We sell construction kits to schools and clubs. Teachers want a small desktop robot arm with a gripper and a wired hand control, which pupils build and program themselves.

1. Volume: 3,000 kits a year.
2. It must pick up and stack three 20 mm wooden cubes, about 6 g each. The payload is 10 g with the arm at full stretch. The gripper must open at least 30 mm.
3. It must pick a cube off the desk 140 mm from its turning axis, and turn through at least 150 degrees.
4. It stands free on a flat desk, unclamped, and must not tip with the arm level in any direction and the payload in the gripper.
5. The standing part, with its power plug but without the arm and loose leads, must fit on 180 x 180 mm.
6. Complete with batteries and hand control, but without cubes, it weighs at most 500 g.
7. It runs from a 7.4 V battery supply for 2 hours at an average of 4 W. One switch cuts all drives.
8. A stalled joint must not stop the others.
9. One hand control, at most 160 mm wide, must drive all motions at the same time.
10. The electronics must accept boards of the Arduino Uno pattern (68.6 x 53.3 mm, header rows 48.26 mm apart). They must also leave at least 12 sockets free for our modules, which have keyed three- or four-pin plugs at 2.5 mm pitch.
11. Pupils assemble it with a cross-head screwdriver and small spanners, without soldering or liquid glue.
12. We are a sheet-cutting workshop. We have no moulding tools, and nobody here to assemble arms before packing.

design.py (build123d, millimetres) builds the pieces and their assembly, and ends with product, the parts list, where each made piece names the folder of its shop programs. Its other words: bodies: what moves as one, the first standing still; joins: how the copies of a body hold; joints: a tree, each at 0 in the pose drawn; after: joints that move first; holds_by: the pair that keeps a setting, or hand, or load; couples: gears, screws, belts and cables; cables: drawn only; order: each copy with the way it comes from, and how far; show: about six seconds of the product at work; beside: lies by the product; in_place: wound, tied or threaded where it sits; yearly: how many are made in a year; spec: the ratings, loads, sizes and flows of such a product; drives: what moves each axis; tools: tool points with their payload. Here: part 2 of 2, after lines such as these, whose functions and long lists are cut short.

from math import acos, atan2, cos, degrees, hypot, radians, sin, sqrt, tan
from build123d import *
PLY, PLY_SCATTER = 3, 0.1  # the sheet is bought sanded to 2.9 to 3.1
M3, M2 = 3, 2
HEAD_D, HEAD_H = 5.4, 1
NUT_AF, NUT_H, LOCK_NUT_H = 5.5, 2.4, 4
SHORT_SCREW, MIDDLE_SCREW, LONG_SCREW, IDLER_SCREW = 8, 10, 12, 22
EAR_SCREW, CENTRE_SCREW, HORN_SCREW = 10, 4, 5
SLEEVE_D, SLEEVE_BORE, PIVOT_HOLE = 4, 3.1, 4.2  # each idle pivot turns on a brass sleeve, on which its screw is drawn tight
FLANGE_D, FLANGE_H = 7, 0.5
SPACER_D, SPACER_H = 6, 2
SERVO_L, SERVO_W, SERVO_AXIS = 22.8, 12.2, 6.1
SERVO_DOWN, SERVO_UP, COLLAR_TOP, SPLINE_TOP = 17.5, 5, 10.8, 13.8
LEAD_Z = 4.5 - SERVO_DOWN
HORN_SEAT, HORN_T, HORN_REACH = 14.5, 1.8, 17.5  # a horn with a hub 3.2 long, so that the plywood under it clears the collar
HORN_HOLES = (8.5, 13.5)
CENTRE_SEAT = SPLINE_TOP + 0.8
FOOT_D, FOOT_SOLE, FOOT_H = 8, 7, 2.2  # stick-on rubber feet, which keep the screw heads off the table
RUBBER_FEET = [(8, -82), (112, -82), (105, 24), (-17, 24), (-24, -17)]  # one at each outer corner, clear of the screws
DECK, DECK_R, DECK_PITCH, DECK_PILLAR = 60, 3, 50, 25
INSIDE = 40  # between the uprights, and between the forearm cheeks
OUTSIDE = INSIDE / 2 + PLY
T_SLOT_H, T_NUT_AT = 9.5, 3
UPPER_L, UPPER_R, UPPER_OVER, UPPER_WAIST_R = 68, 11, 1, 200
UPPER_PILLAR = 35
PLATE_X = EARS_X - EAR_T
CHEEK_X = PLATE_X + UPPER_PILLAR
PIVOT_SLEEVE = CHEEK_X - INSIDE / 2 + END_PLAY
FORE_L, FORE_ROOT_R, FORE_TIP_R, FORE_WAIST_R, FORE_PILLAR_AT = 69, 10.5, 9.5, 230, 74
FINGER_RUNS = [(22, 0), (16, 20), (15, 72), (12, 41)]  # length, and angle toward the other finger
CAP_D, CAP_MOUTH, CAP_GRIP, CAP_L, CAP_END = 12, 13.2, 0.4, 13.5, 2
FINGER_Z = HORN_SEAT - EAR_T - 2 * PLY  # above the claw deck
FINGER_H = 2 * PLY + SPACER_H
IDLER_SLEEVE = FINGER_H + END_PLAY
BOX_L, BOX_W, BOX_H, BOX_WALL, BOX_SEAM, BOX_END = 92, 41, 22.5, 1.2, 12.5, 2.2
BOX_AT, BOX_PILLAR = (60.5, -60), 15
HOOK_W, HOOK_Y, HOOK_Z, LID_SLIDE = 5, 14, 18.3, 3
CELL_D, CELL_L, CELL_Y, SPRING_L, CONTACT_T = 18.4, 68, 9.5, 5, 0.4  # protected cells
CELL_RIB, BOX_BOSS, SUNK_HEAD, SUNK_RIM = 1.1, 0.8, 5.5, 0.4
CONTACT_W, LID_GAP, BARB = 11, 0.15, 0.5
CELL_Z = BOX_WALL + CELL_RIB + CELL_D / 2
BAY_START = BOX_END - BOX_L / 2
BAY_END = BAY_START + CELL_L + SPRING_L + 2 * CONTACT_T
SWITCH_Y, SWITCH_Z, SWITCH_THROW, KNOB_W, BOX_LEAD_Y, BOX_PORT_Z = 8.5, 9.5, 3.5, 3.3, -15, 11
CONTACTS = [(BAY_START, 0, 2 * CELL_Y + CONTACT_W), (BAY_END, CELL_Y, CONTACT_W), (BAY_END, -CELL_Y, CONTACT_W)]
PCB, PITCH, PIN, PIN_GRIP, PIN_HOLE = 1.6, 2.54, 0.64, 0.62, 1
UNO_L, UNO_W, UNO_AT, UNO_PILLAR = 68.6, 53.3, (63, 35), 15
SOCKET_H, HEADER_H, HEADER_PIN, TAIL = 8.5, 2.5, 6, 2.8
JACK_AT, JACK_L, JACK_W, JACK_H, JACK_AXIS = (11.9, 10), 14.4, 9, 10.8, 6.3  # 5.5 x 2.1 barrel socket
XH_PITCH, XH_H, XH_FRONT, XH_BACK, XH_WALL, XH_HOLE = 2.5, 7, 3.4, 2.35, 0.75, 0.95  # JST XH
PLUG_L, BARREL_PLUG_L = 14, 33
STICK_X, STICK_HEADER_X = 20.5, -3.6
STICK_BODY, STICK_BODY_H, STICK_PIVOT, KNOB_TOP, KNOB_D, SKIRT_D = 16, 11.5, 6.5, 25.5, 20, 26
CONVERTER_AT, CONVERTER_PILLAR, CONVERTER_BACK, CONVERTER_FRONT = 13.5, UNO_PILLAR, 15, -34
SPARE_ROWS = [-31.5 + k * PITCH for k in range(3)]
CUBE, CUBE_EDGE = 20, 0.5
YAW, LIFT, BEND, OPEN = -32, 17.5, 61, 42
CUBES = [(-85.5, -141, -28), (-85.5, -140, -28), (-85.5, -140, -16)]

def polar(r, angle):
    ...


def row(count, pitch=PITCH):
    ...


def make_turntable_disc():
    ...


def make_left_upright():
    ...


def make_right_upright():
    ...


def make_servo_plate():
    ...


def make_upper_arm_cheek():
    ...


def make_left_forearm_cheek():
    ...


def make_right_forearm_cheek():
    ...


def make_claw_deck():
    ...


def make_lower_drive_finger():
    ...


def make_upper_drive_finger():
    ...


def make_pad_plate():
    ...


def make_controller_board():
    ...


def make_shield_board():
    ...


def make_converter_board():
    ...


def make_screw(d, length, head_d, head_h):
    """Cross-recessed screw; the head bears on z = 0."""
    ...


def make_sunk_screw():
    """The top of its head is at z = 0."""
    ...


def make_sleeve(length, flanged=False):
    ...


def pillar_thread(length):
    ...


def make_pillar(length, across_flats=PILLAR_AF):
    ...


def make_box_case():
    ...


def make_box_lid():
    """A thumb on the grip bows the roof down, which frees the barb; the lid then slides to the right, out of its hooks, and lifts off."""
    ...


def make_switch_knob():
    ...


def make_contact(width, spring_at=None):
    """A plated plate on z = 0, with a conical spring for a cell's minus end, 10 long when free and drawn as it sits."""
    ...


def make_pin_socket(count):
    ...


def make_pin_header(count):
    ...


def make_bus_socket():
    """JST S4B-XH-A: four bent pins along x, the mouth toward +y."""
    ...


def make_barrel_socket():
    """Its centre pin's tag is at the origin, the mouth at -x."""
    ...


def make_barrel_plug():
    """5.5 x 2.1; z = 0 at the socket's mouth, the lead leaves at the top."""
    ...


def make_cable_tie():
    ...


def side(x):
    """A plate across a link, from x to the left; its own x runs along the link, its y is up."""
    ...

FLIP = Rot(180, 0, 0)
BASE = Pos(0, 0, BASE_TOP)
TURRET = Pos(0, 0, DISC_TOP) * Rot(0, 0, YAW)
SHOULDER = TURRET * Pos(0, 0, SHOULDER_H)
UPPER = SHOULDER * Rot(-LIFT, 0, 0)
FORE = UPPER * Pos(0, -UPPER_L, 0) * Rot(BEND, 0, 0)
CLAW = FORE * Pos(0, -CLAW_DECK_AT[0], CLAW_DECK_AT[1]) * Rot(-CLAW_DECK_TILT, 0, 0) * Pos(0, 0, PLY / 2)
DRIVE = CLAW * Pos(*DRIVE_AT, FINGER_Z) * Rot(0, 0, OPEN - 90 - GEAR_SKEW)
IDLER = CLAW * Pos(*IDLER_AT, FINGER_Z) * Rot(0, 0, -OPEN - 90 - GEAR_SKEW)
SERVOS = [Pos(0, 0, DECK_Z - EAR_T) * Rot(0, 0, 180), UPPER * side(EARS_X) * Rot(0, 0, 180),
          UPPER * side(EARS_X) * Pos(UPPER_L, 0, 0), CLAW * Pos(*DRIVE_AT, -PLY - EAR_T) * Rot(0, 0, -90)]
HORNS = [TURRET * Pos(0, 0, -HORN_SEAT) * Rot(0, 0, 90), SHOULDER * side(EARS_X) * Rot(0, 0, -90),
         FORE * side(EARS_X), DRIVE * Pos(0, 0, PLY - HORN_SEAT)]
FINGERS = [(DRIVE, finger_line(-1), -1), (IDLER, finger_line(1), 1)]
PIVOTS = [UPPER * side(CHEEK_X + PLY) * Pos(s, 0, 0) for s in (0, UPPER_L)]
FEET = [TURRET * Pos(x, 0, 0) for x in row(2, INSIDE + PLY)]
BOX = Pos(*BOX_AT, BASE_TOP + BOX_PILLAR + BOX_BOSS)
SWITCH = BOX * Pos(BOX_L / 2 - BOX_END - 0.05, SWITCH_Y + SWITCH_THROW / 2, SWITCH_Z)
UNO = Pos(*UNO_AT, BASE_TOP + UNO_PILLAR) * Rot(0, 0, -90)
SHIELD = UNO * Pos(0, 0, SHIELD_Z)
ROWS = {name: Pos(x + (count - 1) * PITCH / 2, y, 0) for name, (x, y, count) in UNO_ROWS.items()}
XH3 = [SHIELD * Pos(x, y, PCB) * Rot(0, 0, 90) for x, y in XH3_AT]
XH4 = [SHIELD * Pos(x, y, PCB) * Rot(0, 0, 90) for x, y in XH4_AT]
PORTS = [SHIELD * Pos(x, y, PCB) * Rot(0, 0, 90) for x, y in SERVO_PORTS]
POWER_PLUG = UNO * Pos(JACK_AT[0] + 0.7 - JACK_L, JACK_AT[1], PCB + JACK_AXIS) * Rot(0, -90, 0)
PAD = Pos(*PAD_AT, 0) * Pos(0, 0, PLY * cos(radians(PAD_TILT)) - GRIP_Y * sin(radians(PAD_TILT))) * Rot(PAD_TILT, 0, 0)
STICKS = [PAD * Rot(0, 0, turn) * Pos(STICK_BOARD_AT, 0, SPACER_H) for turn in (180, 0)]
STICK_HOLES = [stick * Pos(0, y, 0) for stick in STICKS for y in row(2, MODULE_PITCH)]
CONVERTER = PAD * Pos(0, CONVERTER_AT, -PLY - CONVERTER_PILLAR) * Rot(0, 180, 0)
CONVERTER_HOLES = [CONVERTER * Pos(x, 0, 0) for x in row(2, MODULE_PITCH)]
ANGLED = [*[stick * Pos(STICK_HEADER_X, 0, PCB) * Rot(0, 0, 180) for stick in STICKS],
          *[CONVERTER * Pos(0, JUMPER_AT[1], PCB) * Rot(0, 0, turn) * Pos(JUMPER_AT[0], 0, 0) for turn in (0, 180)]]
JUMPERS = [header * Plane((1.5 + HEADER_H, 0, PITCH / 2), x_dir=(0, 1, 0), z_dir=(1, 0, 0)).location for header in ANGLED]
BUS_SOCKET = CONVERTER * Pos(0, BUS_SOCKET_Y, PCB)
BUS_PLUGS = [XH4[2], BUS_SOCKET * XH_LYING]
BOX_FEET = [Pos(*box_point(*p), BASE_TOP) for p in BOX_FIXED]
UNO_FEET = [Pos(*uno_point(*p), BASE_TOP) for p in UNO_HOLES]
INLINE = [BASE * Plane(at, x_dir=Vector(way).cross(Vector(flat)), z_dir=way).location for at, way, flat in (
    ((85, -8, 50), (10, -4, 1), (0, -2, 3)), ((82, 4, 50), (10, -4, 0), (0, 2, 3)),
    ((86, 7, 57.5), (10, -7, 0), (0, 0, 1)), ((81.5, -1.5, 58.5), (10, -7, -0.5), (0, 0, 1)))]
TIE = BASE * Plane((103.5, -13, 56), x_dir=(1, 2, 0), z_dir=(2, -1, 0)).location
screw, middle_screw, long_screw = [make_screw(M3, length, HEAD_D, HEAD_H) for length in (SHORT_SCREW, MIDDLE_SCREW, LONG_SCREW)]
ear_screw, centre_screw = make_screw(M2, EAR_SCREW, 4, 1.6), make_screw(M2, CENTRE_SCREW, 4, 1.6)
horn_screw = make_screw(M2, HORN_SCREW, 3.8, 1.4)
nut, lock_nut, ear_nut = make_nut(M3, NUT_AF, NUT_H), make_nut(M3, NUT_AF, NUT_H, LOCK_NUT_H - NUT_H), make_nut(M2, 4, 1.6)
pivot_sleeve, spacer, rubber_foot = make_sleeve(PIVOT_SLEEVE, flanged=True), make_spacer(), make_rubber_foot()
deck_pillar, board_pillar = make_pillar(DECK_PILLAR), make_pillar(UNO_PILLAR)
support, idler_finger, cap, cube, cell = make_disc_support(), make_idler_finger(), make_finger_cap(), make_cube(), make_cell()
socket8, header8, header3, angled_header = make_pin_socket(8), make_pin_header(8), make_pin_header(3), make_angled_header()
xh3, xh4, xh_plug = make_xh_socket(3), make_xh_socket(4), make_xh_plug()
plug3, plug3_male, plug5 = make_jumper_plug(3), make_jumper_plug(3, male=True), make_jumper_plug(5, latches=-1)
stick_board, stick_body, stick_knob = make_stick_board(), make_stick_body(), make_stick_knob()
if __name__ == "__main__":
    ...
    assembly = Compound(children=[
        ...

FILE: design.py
        *[HORNS[0] * Pos(x, 0, HORN_SEAT - PLY) * FLIP * horn_screw for x in row(2, 2 * HORN_HOLES[1])],  # Horn screw
        *[place * Pos(x, 0, HORN_SEAT - PLY) * FLIP * horn_screw for place in HORNS[1:] for x in HORN_HOLES],  # Horn screw
        HORNS[0] * Pos(0, 0, CENTRE_SEAT) * centre_screw,  # Turret screw-1
        *[place * Pos(0, 0, CENTRE_SEAT) * centre_screw for place in HORNS[1:]],  # Centre screw

        TURRET * Pos(0, 0, -PLY) * make_turntable_disc(),  # Turntable disc-1
        SHOULDER * side(-INSIDE / 2) * make_left_upright(),  # Left upright-1
        SHOULDER * side(OUTSIDE) * make_right_upright(),  # Right upright-1
        *[foot * Pos(0, 0, -PLY) * FLIP * long_screw for foot in FEET],  # Screw M3x12
        *[foot * Pos(0, 0, T_NUT_AT) * nut for foot in FEET],  # Nut M3

        UPPER * side(PLATE_X) * make_servo_plate(),  # Servo plate-1
        UPPER * side(CHEEK_X + PLY) * make_upper_arm_cheek(),  # Upper arm cheek-1
        UPPER * side(CHEEK_X) * Pos(UPPER_L / 2, 0, 0) * make_pillar(UPPER_PILLAR, NUT_AF),  # Upper arm pillar-1
        UPPER * side(PLATE_X - PLY) * Pos(UPPER_L / 2, 0, 0) * middle_screw,  # Screw M3x10
        UPPER * side(CHEEK_X + PLY) * Pos(UPPER_L / 2, 0, 0) * FLIP * middle_screw,  # Screw M3x10
        *[pivot * Pos(0, 0, PLY) * pivot_sleeve for pivot in PIVOTS],  # Pivot sleeve
        *[pivot * FLIP * long_screw for pivot in PIVOTS],  # Screw M3x12
        *[pivot * Pos(0, 0, PLY + PIVOT_SLEEVE) * lock_nut for pivot in PIVOTS],  # Lock nut M3

        FORE * side(-INSIDE / 2) * make_left_forearm_cheek(),  # Left forearm cheek-1
        FORE * side(OUTSIDE) * make_right_forearm_cheek(),  # Right forearm cheek-1
        FORE * side(INSIDE / 2) * Pos(FORE_PILLAR_AT, 0, 0) * make_pillar(INSIDE, NUT_AF),  # Forearm pillar-1
        FORE * side(-OUTSIDE) * Pos(FORE_PILLAR_AT, 0, 0) * middle_screw,  # Screw M3x10
        FORE * side(OUTSIDE) * Pos(FORE_PILLAR_AT, 0, 0) * FLIP * middle_screw,  # Screw M3x10
        CLAW * Pos(0, 0, -PLY) * make_claw_deck(),  # Claw deck-1

        DRIVE * make_lower_drive_finger(),  # Lower drive finger-1
        DRIVE * Pos(0, 0, PLY + SPACER_H) * make_upper_drive_finger(),  # Upper drive finger-1
        *[IDLER * Pos(0, 0, z) * idler_finger for z in (0, PLY + SPACER_H)],  # Idler finger
        *[frame * Pos(p) * Pos(0, 0, PLY) * spacer for frame, line, _ in FINGERS for p in line[1:3]],  # Spacer
        *[frame * Pos(p) * Pos(0, 0, FINGER_H) * long_screw for frame, line, _ in FINGERS for p in line[1:3]],  # Screw M3x12
        *[frame * Pos(p) * FLIP * nut for frame, line, _ in FINGERS for p in line[1:3]],  # Nut M3
        *[frame * Location(line[4], hand * FINGER_RUNS[3][1]) * Pos(CAP_END - CAP_L, 0, FINGER_H / 2) * Rot(0, 90, 0) * cap for frame, line, hand in FINGERS],  # Finger cap
        IDLER * make_sleeve(IDLER_SLEEVE),  # Idler sleeve-1
        IDLER * Pos(0, 0, -FINGER_Z) * make_pillar(FINGER_Z, NUT_AF),  # Idler pillar-1
        IDLER * Pos(0, 0, IDLER_SLEEVE) * make_screw(M3, IDLER_SCREW, HEAD_D, HEAD_H),  # Idler screw-1
        IDLER * Pos(0, 0, -FINGER_Z - PLY) * FLIP * lock_nut,  # Lock nut M3

        BOX * make_box_case(),  # Battery box-1
        BOX * make_box_lid(),  # Battery lid-1
        SWITCH * make_switch_knob(),  # Switch knob-1
        *[foot * Pos(0, 0, BOX_PILLAR + BOX_WALL + BOX_BOSS) * make_sunk_screw() for foot in BOX_FEET],  # Box screw
        BOX * Pos(BAY_START, 0, CELL_Z) * Rot(0, 90, 0) * make_contact(CONTACTS[0][2], -CELL_Y),  # Bridge contact-1
        BOX * Pos(BAY_END, CELL_Y, CELL_Z) * Rot(0, -90, 0) * make_contact(CONTACT_W, 0),  # Minus contact-1
        BOX * Pos(BAY_END, -CELL_Y, CELL_Z) * Rot(0, -90, 0) * make_contact(CONTACT_W),  # Plus contact-1
        BOX * Pos(BAY_START + CONTACT_T + SPRING_L, -CELL_Y, CELL_Z) * Rot(0, 90, 0) * cell,  # Cell-1
        BOX * Pos(BAY_END - CONTACT_T - SPRING_L, CELL_Y, CELL_Z) * Rot(0, -90, 0) * cell,  # Cell-2

        UNO * make_controller_board(),  # Controller board-1
        *[foot * Pos(0, 0, UNO_PILLAR + PCB) * screw for foot in UNO_FEET],  # Screw M3x8
        UNO * Pos(*JACK_AT, PCB) * make_barrel_socket(),  # Barrel socket-1
        POWER_PLUG * make_barrel_plug(),  # Barrel plug-1
        UNO * ROWS["analog"] * Pos(0, 0, PCB) * make_pin_socket(6),  # Pin socket 1x6-1
        *[UNO * ROWS[name] * Pos(0, 0, PCB) * socket8 for name in ("power", "low")],  # Pin socket 1x8
        UNO * ROWS["high"] * Pos(0, 0, PCB) * make_pin_socket(10),  # Pin socket 1x10-1
        SHIELD * make_shield_board(),  # Shield board-1
        SHIELD * ROWS["analog"] * FLIP * make_pin_header(6),  # Pin header 1x6-1
        *[SHIELD * ROWS[name] * FLIP * header8 for name in ("power", "low")],  # Pin header 1x8
        SHIELD * ROWS["high"] * FLIP * make_pin_header(10),  # Pin header 1x10-1
        *[place * xh3 for place in XH3],  # XH socket 3
        *[place * xh4 for place in XH4],  # XH socket 4
        *[place * xh_plug for place in BUS_PLUGS],  # XH plug
        *[port * header3 for port in PORTS],  # Pin header 1x3
        *[port * Pos(0, 0, HEADER_H) * plug3 for port in PORTS],  # Servo plug
        *[place * Rot(0, 180, 0) * plug3 for place in INLINE],  # Servo plug
        *[place * plug3_male for place in INLINE],  # Extension plug
        TIE * make_cable_tie(),  # Cable tie-1

        PAD * Pos(0, 0, -PLY) * make_pad_plate(),  # Pad plate-1
        *[stick * stick_board for stick in STICKS],  # Stick board
        *[hole * FLIP * spacer for hole in STICK_HOLES],  # Spacer
        *[hole * Pos(0, 0, PCB) * middle_screw for hole in STICK_HOLES],  # Screw M3x10
        *[hole * Pos(0, 0, -SPACER_H - PLY) * FLIP * nut for hole in STICK_HOLES],  # Nut M3
        *[stick * Pos(STICK_X, 0, PCB) * stick_body for stick in STICKS],  # Thumb stick
        *[stick * Pos(STICK_X, 0, PCB + STICK_PIVOT) * stick_knob for stick in STICKS],  # Stick knob
        CONVERTER * make_converter_board(),  # Converter board-1
        BUS_SOCKET * make_bus_socket(),  # Bus socket-1
        *[hole * FLIP * board_pillar for hole in CONVERTER_HOLES],  # Board pillar
        *[hole * Pos(0, 0, -CONVERTER_PILLAR - PLY) * FLIP * screw for hole in CONVERTER_HOLES],  # Screw M3x8
        *[hole * Pos(0, 0, PCB) * screw for hole in CONVERTER_HOLES],  # Screw M3x8
        *[CONVERTER * Pos(0, y, PCB) * header3 for y in SPARE_ROWS],  # Pin header 1x3
        *[place * angled_header for place in ANGLED],  # Angled header
        *[place * plug5 for place in JUMPERS],  # Jumper plug

        Location((*CUBES[0][:2], 0), CUBES[0][2]) * cube,  # Red cube-1
        Location((*CUBES[1][:2], CUBE), CUBES[1][2]) * cube,  # Blue cube-1
        Location((*CUBES[2][:2], 2 * CUBE), CUBES[2][2]) * cube,  # Green cube-1
    ])


# ---------------------------------------------------------------- product

def copies(name, *numbers):
    return [f"{name}-{n}" for n in numbers]


def span(name, first, last):
    return copies(name, *range(first, last + 1))


def at(frame, *point):
    return [round(v, 3) for v in (frame * Pos(*point or (0, 0, 0))).position]


def way(frame, *direction):
    return [round(v, 5) for v in (frame * Pos(*direction)).position - frame.position]


def wood(folder, finish="plywood"):
    return {"folder": folder, "material": "plywood", "finish": finish}


def board(folder):
    return {"folder": folder, "material": "FR4", "finish": "black plastic"}


def unit(name, material, finish, grams, **more):
    return {"bought": name, "material": material, "finish": finish, "grams": grams, **more}


def thread(male, d, pitch, start, end):
    return {"male": male, "d": d, "pitch": pitch, "from": [0, 0, start], "to": [0, 0, end]}


def wafer_screw(length):
    return unit(f"wafer head screw M3x{length}, cross recess", "steel", "zinc steel", round(0.17 + 0.045 * length, 2), threads=[thread(True, M3, 0.5, 0, -length)])


def pillar(length, material, finish, grams):
    depth = pillar_thread(length)
    ends = [(0, depth)] + [(length, length - depth)] * (depth < length)
    return unit(f"hexagon standoff M3 x {length:g}, female-female, {material}", material, finish, grams, threads=[thread(False, M3, 0.5, *end) for end in ends])


def connector(name, finish, grams):
    return unit(name, "pa6 with tinned brass contacts", finish, grams)


def put(names, frame=None, direction=(0, 0, 1), travel=30):
    """One step: the copies come in from a direction of that frame."""
    return {"put": [names] if isinstance(names, str) else names, "from": way(frame or Pos(), *direction), "travel": travel}


def led_in(name, frame, *moves):
    return {"put": [name], "path": [way(frame, *move) for move in moves]}


def group(name, *steps):
    return {"group": name, "steps": list(steps)}


def first(name):
    return {"put": [name]}


def servo_steps(n):
    """Servo n goes through its window from below its plate and is bolted by its ears."""
    frame, ears = SERVOS[n - 1], (2 * n - 1, 2 * n)
    return [put([f"Servo case-{n}", f"Servo output-{n}"], frame, BELOW), put(copies("Ear screw", *ears), frame), put(copies("Ear nut", *ears), frame, BELOW, 25)]


def horn_steps(n, horn):
    return [put(horn, HORNS[n - 1]), put(copies("Horn screw", 2 * n - 1, 2 * n), HORNS[n - 1], BELOW, 12)]


BELOW, LEFT, RIGHT = (0, 0, -1), (-1, 0, 0), (1, 0, 0)
ORANGE, BLACK = "#f0962e paint", "#38383a paint"
SERVO = "hobby servo micro 13 g MG90S, metal gears, potentiometer, 4.8 to 6 V, 0.18 N m"
BATTERY_BOX = "battery holder with lid and switch 2 x 18650, 92 x 41 x 22.5, 7.4 V"
STICK = "thumb stick RKJXV type with cap, two 10k potentiometers, centring spring and push switch"
SOLDERED = {
    "Controller board-1": ["Barrel socket-1", "Pin socket 1x6-1", *span("Pin socket 1x8", 1, 2), "Pin socket 1x10-1"],
    "Shield board-1": [*span("XH socket 3", 1, len(XH3)), *span("XH socket 4", 1, len(XH4)), *span("Pin header 1x3", 1, 4)],
    "Converter board-1": ["Bus socket-1", *span("Pin header 1x3", 5, 7), *span("Angled header", 3, 4)],
    "Stick board-1": ["Thumb stick-1", "Angled header-1"],
    "Stick board-2": ["Thumb stick-2", "Angled header-2"],
}
STACKING = ["Pin header 1x6-1", *span("Pin header 1x8", 1, 2), "Pin header 1x10-1"]
PLUGGED = [*zip(STACKING, SOLDERED["Controller board-1"][1:]), ("Barrel plug-1", "Barrel socket-1"), ("XH plug-1", "XH socket 4-3"), ("XH plug-2", "Bus socket-1"),
           *zip(span("Servo plug", 1, 8), span("Pin header 1x3", 1, 4) + span("Extension plug", 1, 4)), *zip(span("Jumper plug", 1, 4), span("Angled header", 1, 4))]
RAISED = {"shoulder": 70}  # clear of the table, the turret and the cubes
SERVO_DRIVE = {"rated": 0.1, "peak": 0.18, "speed": 600}

# Electrics
# Battery rail: two protected 18650 cells in series, 7.4 V (8.4 V full), 2 A steady and 3 A while all servos start, through the box's
#   slide switch, which is the only stop and cuts all drives, and the twin lead with its barrel plug to the controller, where a
#   2 A time-lag fuse, a 30 V reverse-polarity switch and a 15 V clamp guard it (a 12 V adapter does no harm); from there it goes
#   up to the shield by the power header.
# Servo rail: 5.4 V, 4 A from the shield's step-down converter; each servo takes 0.1 to 0.5 A at work and stalls at 0.8 A, 3.2 A for all four.
#   Each port has a resettable fuse that holds 0.5 A, leaves the servo 4.8 V at 0.8 A, and opens on a lasting jam or a pinched lead
#   while the other axes go on holding. Four ports at 0.5 A take 1.7 A from the battery, the controller included.
# Logic rails: 5 V, 1 A from the controller's step-down converter or USB-C, and 3.3 V, 0.5 A from its linear regulator.
# Turntable, shoulder, elbow and claw: each servo holds its own H-bridge and potentiometer; a three-core lead (brown ground,
#   red 5.4 V, orange pulse) and an extension reach the shield's servo ports (GPIO 5, 16, 17, 18). There are no brakes, fans or limit switches.
# Sticks: five-core jumpers (ground, 3.3 V, X, Y, switch) to the 12-bit converter, whose I2C bus and 3.3 V come by the flat four-core
#   cable. It reads the four potentiometers, one for each axis, and a port chip on the same bus reads the two push switches.
#   The spare pins' 3.3 V comes through 220 ohms, so a short there takes 15 mA.
FRAMES = {"frame": ("frame", BASE), "turret": ("turret", TURRET), "upper arm": ("upper arm", UPPER), "forearm": ("forearm", CLAW), "pad": ("frame", PAD), "box": ("frame", BOX)}


def wire_end(body, frame, pitch):
    """Cores leave along the frame's z, side by side along its x."""
    return body, frame.position, Vector(way(frame, 0, 0, 1)), Vector(way(frame, 1, 0, 0)), pitch


def flat_cable(colours, d, start, route, end):
    """One cable a core, side by side from start through the route's points to end; the ribbon twists evenly on its way."""
    stops = [(FRAMES[name][0], Vector(at(FRAMES[name][1], *point))) for name, *points in route for point in points]
    bodies, points = zip(start[:2], *stops, end[:2])
    legs = [b - a for a, b in zip(points, points[1:])]
    ways = [start[2], *[(a.normalized() * b.length + b.normalized() * a.length).normalized() for a, b in zip(legs, legs[1:])], -end[2]]
    across = [start[3]]
    for a, b in zip(ways, ways[1:]):
        across.append(across[-1] - (a + b) * (across[-1].dot(b) / (1 + a.dot(b))))
    twist = atan2(across[-1].cross(end[3]).dot(ways[-1]), across[-1].dot(end[3])) / len(legs)
    across = [u * cos(k * twist) + w.cross(u) * sin(k * twist) for k, (u, w) in enumerate(zip(across, ways))]
    pitches = [start[4], *[d] * len(stops), end[4]]
    return [{"d": d, "finish": f"{colour} plastic",
             "through": [[body, [round(v, 2) for v in p + u * (k * pitch)], [round(v, 3) for v in w]] for body, p, u, w, pitch in zip(bodies, points, across, ways, pitches)]}
            for k, colour in zip(row(len(colours), 1), colours)]


def plug_end(frame):
    return wire_end("frame", frame * Pos(0, 0, PLUG_L), PITCH)


def bus_end(frame):
    return wire_end("frame", frame * Pos(0, 0, XH_H + 1.5), XH_PITCH)


def box_end(x, y, turn, pitch=0):
    return wire_end("frame", BOX * Pos(x, y, BOX_PORT_Z) * Rot(0, turn, 0) * Rot(0, 0, 90), pitch)


SERVO_WIRE, BUS_WIRE, POWER_WIRE, JUMPER_WIRE = 1.2, 1.3, 1.6, 1.1
SERVO_CORES, JUMPER_CORES = ("#6b4a36", "#e0232a", "#ff9a1a"), ("black", "#d8232f", "white", "#1f5fb0", "white")
# The shoulder's and the elbow's lead go down through disc and deck, with a bow between the two for the turntable's half turn.
# The claw's lead is 300 long and isn't tied: it hangs in one loop behind the claw deck and in one between the upper arm and its plug.
LEAD_ROUTES = [
    [("frame", (-12, -5, 8.5), (-6, -11, 8), (15, -9.5, 10), (31, -7, 20), (52, -4, 33), (65, -1, 44))],
    [("upper arm", (3, 13, -5)), ("turret", (-4, 11, 22), (-11, 1, 9), (-12, 0, -1), (-15, -4, -5.7)),
     ("frame", (-21, 9, 31), (-19, 16, 31), (-12, 16, 31), (-6, 13.5, 26.5), (1, 14, 21), (15, 14, 20.5), (30, 12, 22), (42, 12, 31), (56, 11, 40))],
    [("upper arm", (8.5, -78.6, 0), (12.3, -73, 0), (12.3, -62, 2), (15, -44, 7), (15, -24, 7), (12, -11, -1)), ("turret", (12, -5, 22), (11, -2, 6), (11.5, 0, -1), (15, 4, -5.7)),
     ("frame", (20, -10, 31), (16, -15.5, 31), (9.5, -13.5, 26.5), (15, -13, 21), (24, -13, 21), (33, -11, 24), (42, -2, 39), (47, 6, 52), (44, 12, 62), (35, 16, 66.5),
      (30.5, 17, 60), (34, 17, 53), (42, 17, 48), (52, 17, 47), (64, 19, 51))],
    [("forearm", (7, -16.5, -21), (1, -14, -28), (-2, 2, -34), (-1, 18, -26), (0, 34, -12)),
     ("upper arm", (0, -60, -11), (1, -48, -6), (4, -44, 2), (10, -42, 9), (18, -45, 13), (28, -43, 15), (33, -26, 10)), ("frame", (36, 4, 58), (45, 27, 38), (53, 30, 37), (61, 19, 48))],
]
SPARE_LOOPS = [
    [(102.8, -14.4, 53.9), (108, -25, 50), (116, -19, 47), (120, -5, 48), (116, 10, 46), (109, 27, 49)],
    [(104, -12, 54), (110, -24, 51), (118, -29, 51), (128, -22, 54), (124, -8, 54), (114, 8, 50), (108, 22, 50)],
    [(104.5, -11, 57.5), (116, -16, 56), (129, -18, 56), (141, -16, 55), (148, -10, 57), (142, -4, 60), (128, 4, 55), (115, 15, 51), (108, 21, 50)],
    [(102, -14, 59), (109, -22, 56), (118, -30, 61), (125, -29, 68), (123, -20, 70), (117, -10, 62), (110, 2, 54), (105, 13, 51)],
]
BUS_ROUTE = [("frame", (106, -7, 45), (116, 6, 51), (130, 10, 55), (148, 10, 62), (158, 10, 82), (164, 7, 102), (168, 0, 109), (169, -7, 98), (166, -28, 63), (164, -54, 43))]
POWER_ROUTE = [("frame", (115, -74, 25), (133, -65, 18), (141, -40, 15), (141, -14, 17), (134, 8, 14), (122, 24, 13), (113, 54, 13), (96, 78, 15), (84, 86, 18), (75, 80, 22))]
JUMPER_ROUTES = [
    [("pad", (1.5, 3, 9.5), (-1, 13, 11), (-11, 22, 7), (-18.5, 24, -1.5), (-20, 17, -9), (-18, 0, -10), (-10, -12, -9), (8, -13, -10), (27, -13, -14), (34, -5, -19.5))],
    [("pad", (-1.5, 3, 9.5), (1, 13, 12), (10, 20, 8), (18.5, 23, -1.5), (21, 16, -10), (28, -2, -12.5), (26, -17, -9), (12, -19, -8), (-8, -16, -11), (-26, -12, -14), (-33, -5, -19.5))],
]
BOX_OUTLET = box_end(BOX_L / 2, BOX_LEAD_Y, 90, POWER_WIRE)
SWITCH_X = BOX_L / 2 - BOX_END - 6
CABLES = [
    *[core for body, servo, route, plug in zip(("frame", "upper arm", "upper arm", "forearm"), SERVOS, LEAD_ROUTES, INLINE) for core in flat_cable(
        SERVO_CORES, SERVO_WIRE, wire_end(body, servo * Pos(SERVO_AXIS - 1, 0, LEAD_Z) * Rot(0, 90, 0) * Rot(0, 0, 90), SERVO_WIRE + 0.4), route, plug_end(plug * FLIP))],
    *[core for plug, loop, port in zip(INLINE, SPARE_LOOPS, PORTS) for core in flat_cable(
        SERVO_CORES, SERVO_WIRE, plug_end(plug), [("frame", *loop)], plug_end(port * Pos(0, 0, HEADER_H)))],
    *flat_cable(["black"] * 4, BUS_WIRE, bus_end(BUS_PLUGS[0]), BUS_ROUTE, bus_end(BUS_PLUGS[1])),
    *[core for n, route in enumerate(JUMPER_ROUTES) for core in flat_cable(JUMPER_CORES, JUMPER_WIRE, plug_end(JUMPERS[n]), route, plug_end(JUMPERS[3 - n]))],
]
POWER_CORES = flat_cable(["black"] * 2, POWER_WIRE, BOX_OUTLET, POWER_ROUTE, wire_end("frame", POWER_PLUG * Pos(0, 0, BARREL_PLUG_L), POWER_WIRE))
for core, terminal in zip(POWER_CORES, ((BAY_END, -CELL_Y), (SWITCH_X, SWITCH_Y - 4))):  # inside the box: from the plus contact, and from the switch
    core["through"].insert(0, ["frame", at(BOX, *terminal, BOX_PORT_Z), [1, 0, 0] if terminal[0] == BAY_END else [-0.6, -0.8, 0]])
CABLES += POWER_CORES + flat_cable(["black"], POWER_WIRE, box_end(BAY_END, CELL_Y, 90), [], box_end(SWITCH_X, CELL_Y, -90))

product = {
    "name": "Wooden four-servo robot arm with geared gripper and two-stick pad",
    "yearly": 3000,
    "pieces": {
        "Base plate": wood("base_plate"),
        "Turntable deck": wood("turntable_deck"),
        "Disc support": wood("disc_support"),
        "Turntable disc": wood("turntable_disc", BLACK),
        "Left upright": wood("left_upright"),
        "Right upright": wood("right_upright", ORANGE),
        "Servo plate": wood("servo_plate"),
        "Upper arm cheek": wood("upper_arm_cheek", ORANGE),
        "Left forearm cheek": wood("left_forearm_cheek"),
        "Right forearm cheek": wood("right_forearm_cheek", ORANGE),
        "Claw deck": wood("claw_deck"),
        "Lower drive finger": wood("lower_drive_finger", BLACK),
        "Upper drive finger": wood("upper_drive_finger", BLACK),
        "Idler finger": wood("idler_finger", BLACK),
        "Pad plate": wood("pad_plate", BLACK),
        **{f"{colour} cube": {"folder": "cube", "material": "beech", "finish": f"{paint} paint"}
           for colour, paint in (("Red", "#f5382e"), ("Blue", "#0a8fdc"), ("Green", "#0c9a4a"))},
        "Controller board": board("controller_board"),
        "Shield board": board("shield_board"),
        "Converter board": board("converter_board"),
        "Stick board": board("stick_board"),
        "Servo case": unit(SERVO, "pa6, glass-filled", "#2e2a2e plastic", 12.3),
        "Servo output": unit(SERVO, "brass", "brass", 0.7, threads=[thread(False, M2, 0.4, SPLINE_TOP, SPLINE_TOP - CENTRE_SCREW - 1)]),
        "Double horn": unit("servo horn, two arms, 21-tooth spline 4.8", "pa6", "black plastic", 0.4),
        "Single horn": unit("servo horn, one arm, 21-tooth spline 4.8", "pa6", "black plastic", 0.3),
        "Ear screw": {"bought": f"ISO7045 M2x{EAR_SCREW}"},
        "Ear nut": {"bought": "ISO4032 M2"},
        "Centre screw": {"bought": f"ISO7045 M2x{CENTRE_SCREW}"},
        # Run down until the disc lies on its supports without play, and no further; its patch keeps it so
        "Turret screw": unit(f"pan head screw ISO 7045 M2x{CENTRE_SCREW} with nylon locking patch", "steel", "zinc steel", 0.2, threads=[thread(True, M2, 0.4, 0, -CENTRE_SCREW)]),
        "Horn screw": unit(f"thread-forming screw for plastics {M2} x {HORN_SCREW}, blunt end, cross recess", "steel", "zinc steel", 0.15, threads=[thread(True, M2, -0.8, 0, -HORN_SCREW)]),
        "Screw M3x8": wafer_screw(SHORT_SCREW),
        "Screw M3x10": wafer_screw(MIDDLE_SCREW),
        "Screw M3x12": wafer_screw(LONG_SCREW),
        "Idler screw": wafer_screw(IDLER_SCREW),
        "Box screw": unit(f"countersunk screw ISO 7046 M3x{SHORT_SCREW}, cross recess", "steel", "zinc steel", 0.45, threads=[thread(True, M3, 0.5, -1.65, -SHORT_SCREW)]),
        "Nut M3": {"bought": "ISO4032 M3"},
        "Lock nut M3": {"bought": "ISO10511 M3"},
        "Pivot sleeve": unit(f"flanged spacer sleeve {SLEEVE_BORE} x {SLEEVE_D} x {PIVOT_SLEEVE:g}, flange {FLANGE_D} x {FLANGE_H}, brass", "brass", "brass", 0.3),
        "Idler sleeve": unit(f"spacer sleeve {SLEEVE_BORE} x {SLEEVE_D} x {IDLER_SLEEVE:g}, brass", "brass", "brass", 0.36),
        "Rubber foot": unit(f"self-adhesive rubber foot {FOOT_D} x {FOOT_H}, 1 kg", "rubber", "black rubber", 0.1),
        "Spacer": unit("round spacer M3 x 2, bore 3.2, outside 6, nylon", "pa6", "natural white nylon", 0.05),
        "Idler pillar": pillar(FINGER_Z, "brass", "brass", 1),  # with the lock nut it clamps the deck, so the idler's screw stands fast
        "Deck pillar": pillar(DECK_PILLAR, "brass", "brass", 3.2),
        "Board pillar": pillar(UNO_PILLAR, "brass", "brass", 1.7),
        "Upper arm pillar": pillar(UPPER_PILLAR, "nylon", "black plastic", 0.9),
        "Forearm pillar": pillar(INSIDE, "nylon", "black plastic", 1.1),
        "Finger cap": unit(f"soft end cap, bore 8, {CAP_L} long", "rubber", "black rubber", 0.8),
        "Battery box": unit(BATTERY_BOX, "ABS", "#262628 plastic", 14),
        "Battery lid": unit(BATTERY_BOX, "ABS", "#262628 plastic", 7),
        "Switch knob": unit(BATTERY_BOX, "ABS", "black plastic", 0.1),
        "Bridge contact": unit(BATTERY_BOX, "nickel-plated spring steel", "nickel steel", 1.4),
        "Minus contact": unit(BATTERY_BOX, "nickel-plated spring steel", "nickel steel", 0.7),
        "Plus contact": unit(BATTERY_BOX, "nickel-plated spring steel", "nickel steel", 0.4),
        "Cell": unit("18650 lithium-ion cell, button top, with protection circuit, 3.7 V 1.3 Ah", "steel can", "blue plastic", 40),
        "Barrel socket": connector("DC socket 5.5 x 2.1 for circuit boards, 3 A", "black plastic", 1.6),
        "Barrel plug": unit("moulded DC plug 5.5 x 2.1, 3 A", "PVC with nickel-plated brass", "black plastic", 4),
        **{f"Pin socket 1x{n}": connector(f"shield socket strip, {n} ways at 2.54 mm, 3 A", "black plastic", round(0.08 * n, 2)) for n in (6, 8, 10)},
        **{f"Pin header 1x{n}": connector(f"straight pin strip, {n} ways at 2.54 mm, 3 A", "black plastic", round(0.06 * n, 2)) for n in (3, 6, 8, 10)},
        "Angled header": connector("angled pin strip, 5 ways at 2.54 mm", "#1c7fc4 plastic", 0.35),
        **{f"XH socket {n}": connector(f"JST XH socket, {n} pins, upright", "white plastic", round(0.11 * n, 2)) for n in (3, 4)},
        "Bus socket": connector("JST XH socket, 4 pins, side entry", "white plastic", 0.55),
        "XH plug": connector("JST XH plug, 4 ways", "white plastic", 0.5),
        "Servo plug": connector("servo plug, 3 ways, female, 2.54 mm pitch", "black plastic", 0.4),
        "Extension plug": connector("servo plug, 3 ways, male, 2.54 mm pitch", "black plastic", 0.5),
        "Jumper plug": connector("jumper plug, 5 ways, female, 2.54 mm pitch", "black plastic", 0.7),
        "Cable tie": unit("white nylon cable tie, 2.5 wide", "pa6", "white plastic", 0.2),
        "Thumb stick": unit(STICK, "steel and plastic", "zinc steel", 5),
        "Stick knob": unit(STICK, "ABS", "#454548 plastic", 2.5),
    },
    "bodies": {
        "frame": [],
        "turret": ["Turntable disc-1", "Left upright-1", "Right upright-1", "Double horn-1", "Single horn-1", *span("Servo output", 1, 2), "Turret screw-1", "Centre screw-1",
                   *span("Horn screw", 1, 4), *span("Screw M3x12", 1, 2), *span("Nut M3", 1, 2)],
        "upper arm": ["Servo plate-1", "Upper arm cheek-1", "Upper arm pillar-1", *span("Servo case", 2, 3), *span("Ear screw", 3, 6), *span("Ear nut", 3, 6),
                      *span("Screw M3x10", 1, 2), *span("Pivot sleeve", 1, 2), *span("Screw M3x12", 3, 4), *span("Lock nut M3", 1, 2)],
        "forearm": ["Left forearm cheek-1", "Right forearm cheek-1", "Forearm pillar-1", "Claw deck-1", *span("Screw M3x10", 3, 4), "Single horn-2", "Servo output-3",
                    "Centre screw-2", *span("Horn screw", 5, 6), "Servo case-4", *span("Ear screw", 7, 8), *span("Ear nut", 7, 8), "Idler pillar-1", "Idler sleeve-1", "Idler screw-1", "Lock nut M3-3"],
        "drive finger": ["Lower drive finger-1", "Upper drive finger-1", "Single horn-3", "Servo output-4", "Centre screw-3", *span("Horn screw", 7, 8),
                         *span("Spacer", 1, 2), *span("Screw M3x12", 5, 6), *span("Nut M3", 3, 4), "Finger cap-1"],
        "idler finger": [*span("Idler finger", 1, 2), *span("Spacer", 3, 4), *span("Screw M3x12", 7, 8), *span("Nut M3", 5, 6), "Finger cap-2"],
        "power switch": ["Switch knob-1"],
        "left stick": ["Stick knob-1"],
        "right stick": ["Stick knob-2"],
    },
    "joins": [
        *[[part, pcb, "solder"] for pcb, parts in SOLDERED.items() for part in parts],
        *[[header, "Shield board-1", "solder"] for header in STACKING],
        *[[plug, socket, "press"] for plug, socket in PLUGGED],  # held by their spring contacts, and pulled apart by hand
        *[["Finger cap-1", f"{layer} drive finger-1", "press"] for layer in ("Lower", "Upper")],
        *[["Finger cap-2", layer, "press"] for layer in span("Idler finger", 1, 2)],
        *[[f"{name} contact-1", "Battery box-1", "press"] for name in ("Bridge", "Minus", "Plus")],
        ["Battery lid-1", "Battery box-1", "snap"],
        *[[foot, "Base plate-1", "glue"] for foot in span("Rubber foot", 1, len(RUBBER_FEET))],
        ["Blue cube-1", "Red cube-1", "rests"],
        ["Green cube-1", "Blue cube-1", "rests"],
    ],

    "joints": [
        {"name": "turntable", "type": "hinge", "on": "frame", "moves": "turret", "at": at(TURRET), "axis": [0, 0, 1], "range": [-90 - YAW, 90 - YAW], "after": RAISED},
        {"name": "shoulder", "type": "hinge", "on": "turret", "moves": "upper arm", "at": at(UPPER), "axis": way(UPPER, *LEFT), "range": [-LIFT, 180 - LIFT]},
        {"name": "elbow", "type": "hinge", "on": "upper arm", "moves": "forearm", "at": at(FORE), "axis": way(FORE, *LEFT), "range": [BEND - 135, BEND + 45], "after": RAISED},
        {"name": "claw", "type": "hinge", "on": "forearm", "moves": "drive finger", "at": at(DRIVE), "axis": way(CLAW, 0, 0, 1), "range": [-15, 55], "after": RAISED},
        {"name": "claw idler", "type": "hinge", "on": "forearm", "moves": "idler finger", "at": at(IDLER), "axis": way(CLAW, 0, 0, 1), "range": [-55, 15]},
        {"name": "power switch", "type": "slide", "on": "frame", "moves": "power switch", "at": at(SWITCH), "axis": [0, 1, 0], "range": [-SWITCH_THROW, 0],
         "holds_by": ["Battery box-1", "Switch knob-1"]},  # the detent is inside the box's slide switch
        # Each stick is a gimbal that doesn't turn about its lever; its own spring centres it, and it clicks when pushed
        *[{"name": name, "type": "ball", "on": "frame", "moves": name, "at": at(stick, STICK_X, 0, PCB + STICK_PIVOT), "axis": way(PAD, 0, 0, 1),
           "range": [-20, 20], "holds_by": [f"Thumb stick-{n}", f"Stick knob-{n}"]}
          for n, (name, stick) in enumerate(zip(("left stick", "right stick"), STICKS), 1)],
    ],
    "couples": [{"follows": "claw idler", "drive": "claw", "ratio": -1, "between": ["Idler finger-1", "Lower drive finger-1"]}],
    "drives": [{"joint": joint, "by": [f"Servo case-{n}", f"Servo output-{n}"], **SERVO_DRIVE} for n, joint in enumerate(("turntable", "shoulder", "elbow", "claw"), 1)],
    "tools": [{"on": "Finger cap-1", "at": at(DRIVE, *tuple(FINGERS[0][1][4])[:2], FINGER_H / 2), "payload_kg": 0.01}],
    "beside": ["Red cube-1", "Blue cube-1", "Green cube-1"],
    "cables": CABLES,
    "order": [
        first("Base plate-1"),
        put(span("Deck pillar", 1, 4) + span("Board pillar", 1, 7)),
        put(span("Screw M3x8", 1, 11), direction=BELOW),
        put(span("Rubber foot", 1, len(RUBBER_FEET)), direction=BELOW),
        group("deck", first("Turntable deck-1"), *servo_steps(1), put(span("Disc support", 1, 4))),
        put("@deck", travel=40),
        put(span("Screw M3x8", 12, 15)),
        group("turret", first("Turntable disc-1"), *horn_steps(1, "Double horn-1"),
              group("horn upright", first("Left upright-1"), *horn_steps(2, "Single horn-1")),
              # Both idle pivots are made up on the bench, where driver and socket reach them in a straight line
              group("right side", first("Upper arm cheek-1"), put(span("Screw M3x12", 3, 4), UPPER, RIGHT), put(span("Pivot sleeve", 1, 2), UPPER, LEFT),
                    put(["Right upright-1", "Right forearm cheek-1"], UPPER, LEFT), put(span("Lock nut M3", 1, 2), UPPER, LEFT)),
              put(["@horn upright", "@right side"]), put(span("Nut M3", 1, 2), TURRET, RIGHT, 10), put(span("Screw M3x12", 1, 2), direction=BELOW)),
        put("@turret"),
        put("Turret screw-1", travel=60),
        group("upper arm", first("Servo plate-1"), *servo_steps(2), *servo_steps(3)),
        led_in("@upper arm", UPPER, (4, 0, 0), (0, 0, 60)),
        put("Centre screw-1", UPPER, LEFT),
        put("Upper arm pillar-1", UPPER),
        put("Screw M3x10-1", UPPER, LEFT),
        put("Screw M3x10-2", UPPER, RIGHT),
        group("claw", first("Claw deck-1"), *servo_steps(4),
              group("drive finger", first("Lower drive finger-1"), *horn_steps(4, "Single horn-3"), put(span("Spacer", 1, 2), CLAW), put("Upper drive finger-1", CLAW),
                    put(span("Screw M3x12", 5, 6), CLAW), put(span("Nut M3", 3, 4), CLAW, BELOW), put("Finger cap-1", DRIVE, polar(1, -FINGER_RUNS[3][1]))),
              put("@drive finger", CLAW), put("Centre screw-3", CLAW),
              group("idler finger", first("Idler finger-1"), put(span("Spacer", 3, 4), CLAW), put("Idler finger-2", CLAW),
                    put(span("Screw M3x12", 7, 8), CLAW), put(span("Nut M3", 5, 6), CLAW, BELOW), put("Finger cap-2", IDLER, polar(1, FINGER_RUNS[3][1])),
                    put("Idler sleeve-1", CLAW), put("Idler screw-1", CLAW), put("Idler pillar-1", CLAW, BELOW)),
              put("@idler finger", CLAW), put("Lock nut M3-3", CLAW, BELOW)),
        put("@claw", FORE, LEFT, 50),
        put("Forearm pillar-1", FORE, LEFT, 50),
        put("Screw M3x10-4", FORE, RIGHT),
        group("horn cheek", first("Left forearm cheek-1"), *horn_steps(3, "Single horn-2")),
        put("@horn cheek", FORE, LEFT),
        put(["Centre screw-2", "Screw M3x10-3"], FORE, LEFT),

        group("controller", first("Controller board-1"), put(SOLDERED["Controller board-1"])),
        put("@controller"),
        put(span("Screw M3x8", 16, 19)),
        group("shield", first("Shield board-1"), put(SOLDERED["Shield board-1"]), put(STACKING, direction=BELOW)),
        put("@shield"),
        put(["Battery box-1", "Switch knob-1", "Bridge contact-1", "Minus contact-1", "Plus contact-1"]),
        put(span("Box screw", 1, 3)),
        put(span("Cell", 1, 2)),
        led_in("Battery lid-1", BOX, (LID_SLIDE, 0, 0), (0, 0, 30)),
        put("Barrel plug-1", POWER_PLUG),
        put([*span("Servo plug", 1, 4), "XH plug-1"]),

        group("pad", first("Pad plate-1"), put(span("Spacer", 5, 8), PAD),
              *[group(f"stick {n}", first(f"Stick board-{n}"), put([f"Thumb stick-{n}", f"Stick knob-{n}"], PAD), put(f"Angled header-{n}", PAD),
                      put(f"Jumper plug-{n}", JUMPERS[n - 1])) for n in (1, 2)],
              put(["@stick 1", "@stick 2"], PAD), put(span("Screw M3x10", 5, 8), PAD), put(span("Nut M3", 7, 10), PAD, BELOW),
              put(span("Board pillar", 8, 9), PAD, BELOW), put(span("Screw M3x8", 20, 21), PAD),
              group("converter", first("Converter board-1"), *[put(part, CONVERTER) for part in SOLDERED["Converter board-1"]]),
              put("@converter", CONVERTER), put(span("Screw M3x8", 22, 23), CONVERTER),
              put("Jumper plug-3", JUMPERS[2]), put("Jumper plug-4", JUMPERS[3]), put("XH plug-2", BUS_PLUGS[1])),
        put("@pad", PAD, travel=60),
        # With the turret at one end of its turn, the shoulder's and the elbow's plug are dropped through disc and deck
        *[step for n, place in enumerate(INLINE, 1) for step in (
            group(f"lead {n}", first(f"Extension plug-{n}"), put(f"Servo plug-{n + 4}", place, BELOW, 10)), put(f"@lead {n}", place, BELOW))],
        {"put": ["Cable tie-1"], "in_place": "tied"},
        *[put(f"{colour} cube-1", TURRET, (0, -1, 0), 40) for colour in ("Red", "Blue", "Green")],
    ],
    "show": [
        {"move": {"claw": 20, "right stick.tilt": 18}, "seconds": 0.5},
        {"move": {"shoulder": 50, "elbow": -15, "left stick.tilt": 18, "right stick.tilt": 0, "right stick.lean": 18}, "seconds": 1},
        {"move": {"turntable": 100, "elbow": 40, "claw": -12, "left stick.tilt": 0, "left stick.lean": 18, "right stick.lean": -18}, "seconds": 1.5},
        {"move": {"turntable": 2, "elbow": -15, "claw": 30, "left stick.lean": -18, "right stick.lean": 18}, "seconds": 1.5},
        {"move": {"shoulder": 4, "elbow": 0, "left stick.lean": 0, "left stick.tilt": -18, "right stick.lean": 0}, "seconds": 1},
        {"move": {"claw": -6, "left stick.tilt": 0, "right stick.tilt": -18}, "seconds": 0.7},
    ],
    "spec": {"grams": 420, "volts": 7.4, "watts": 4, "run_hours": 2},
}
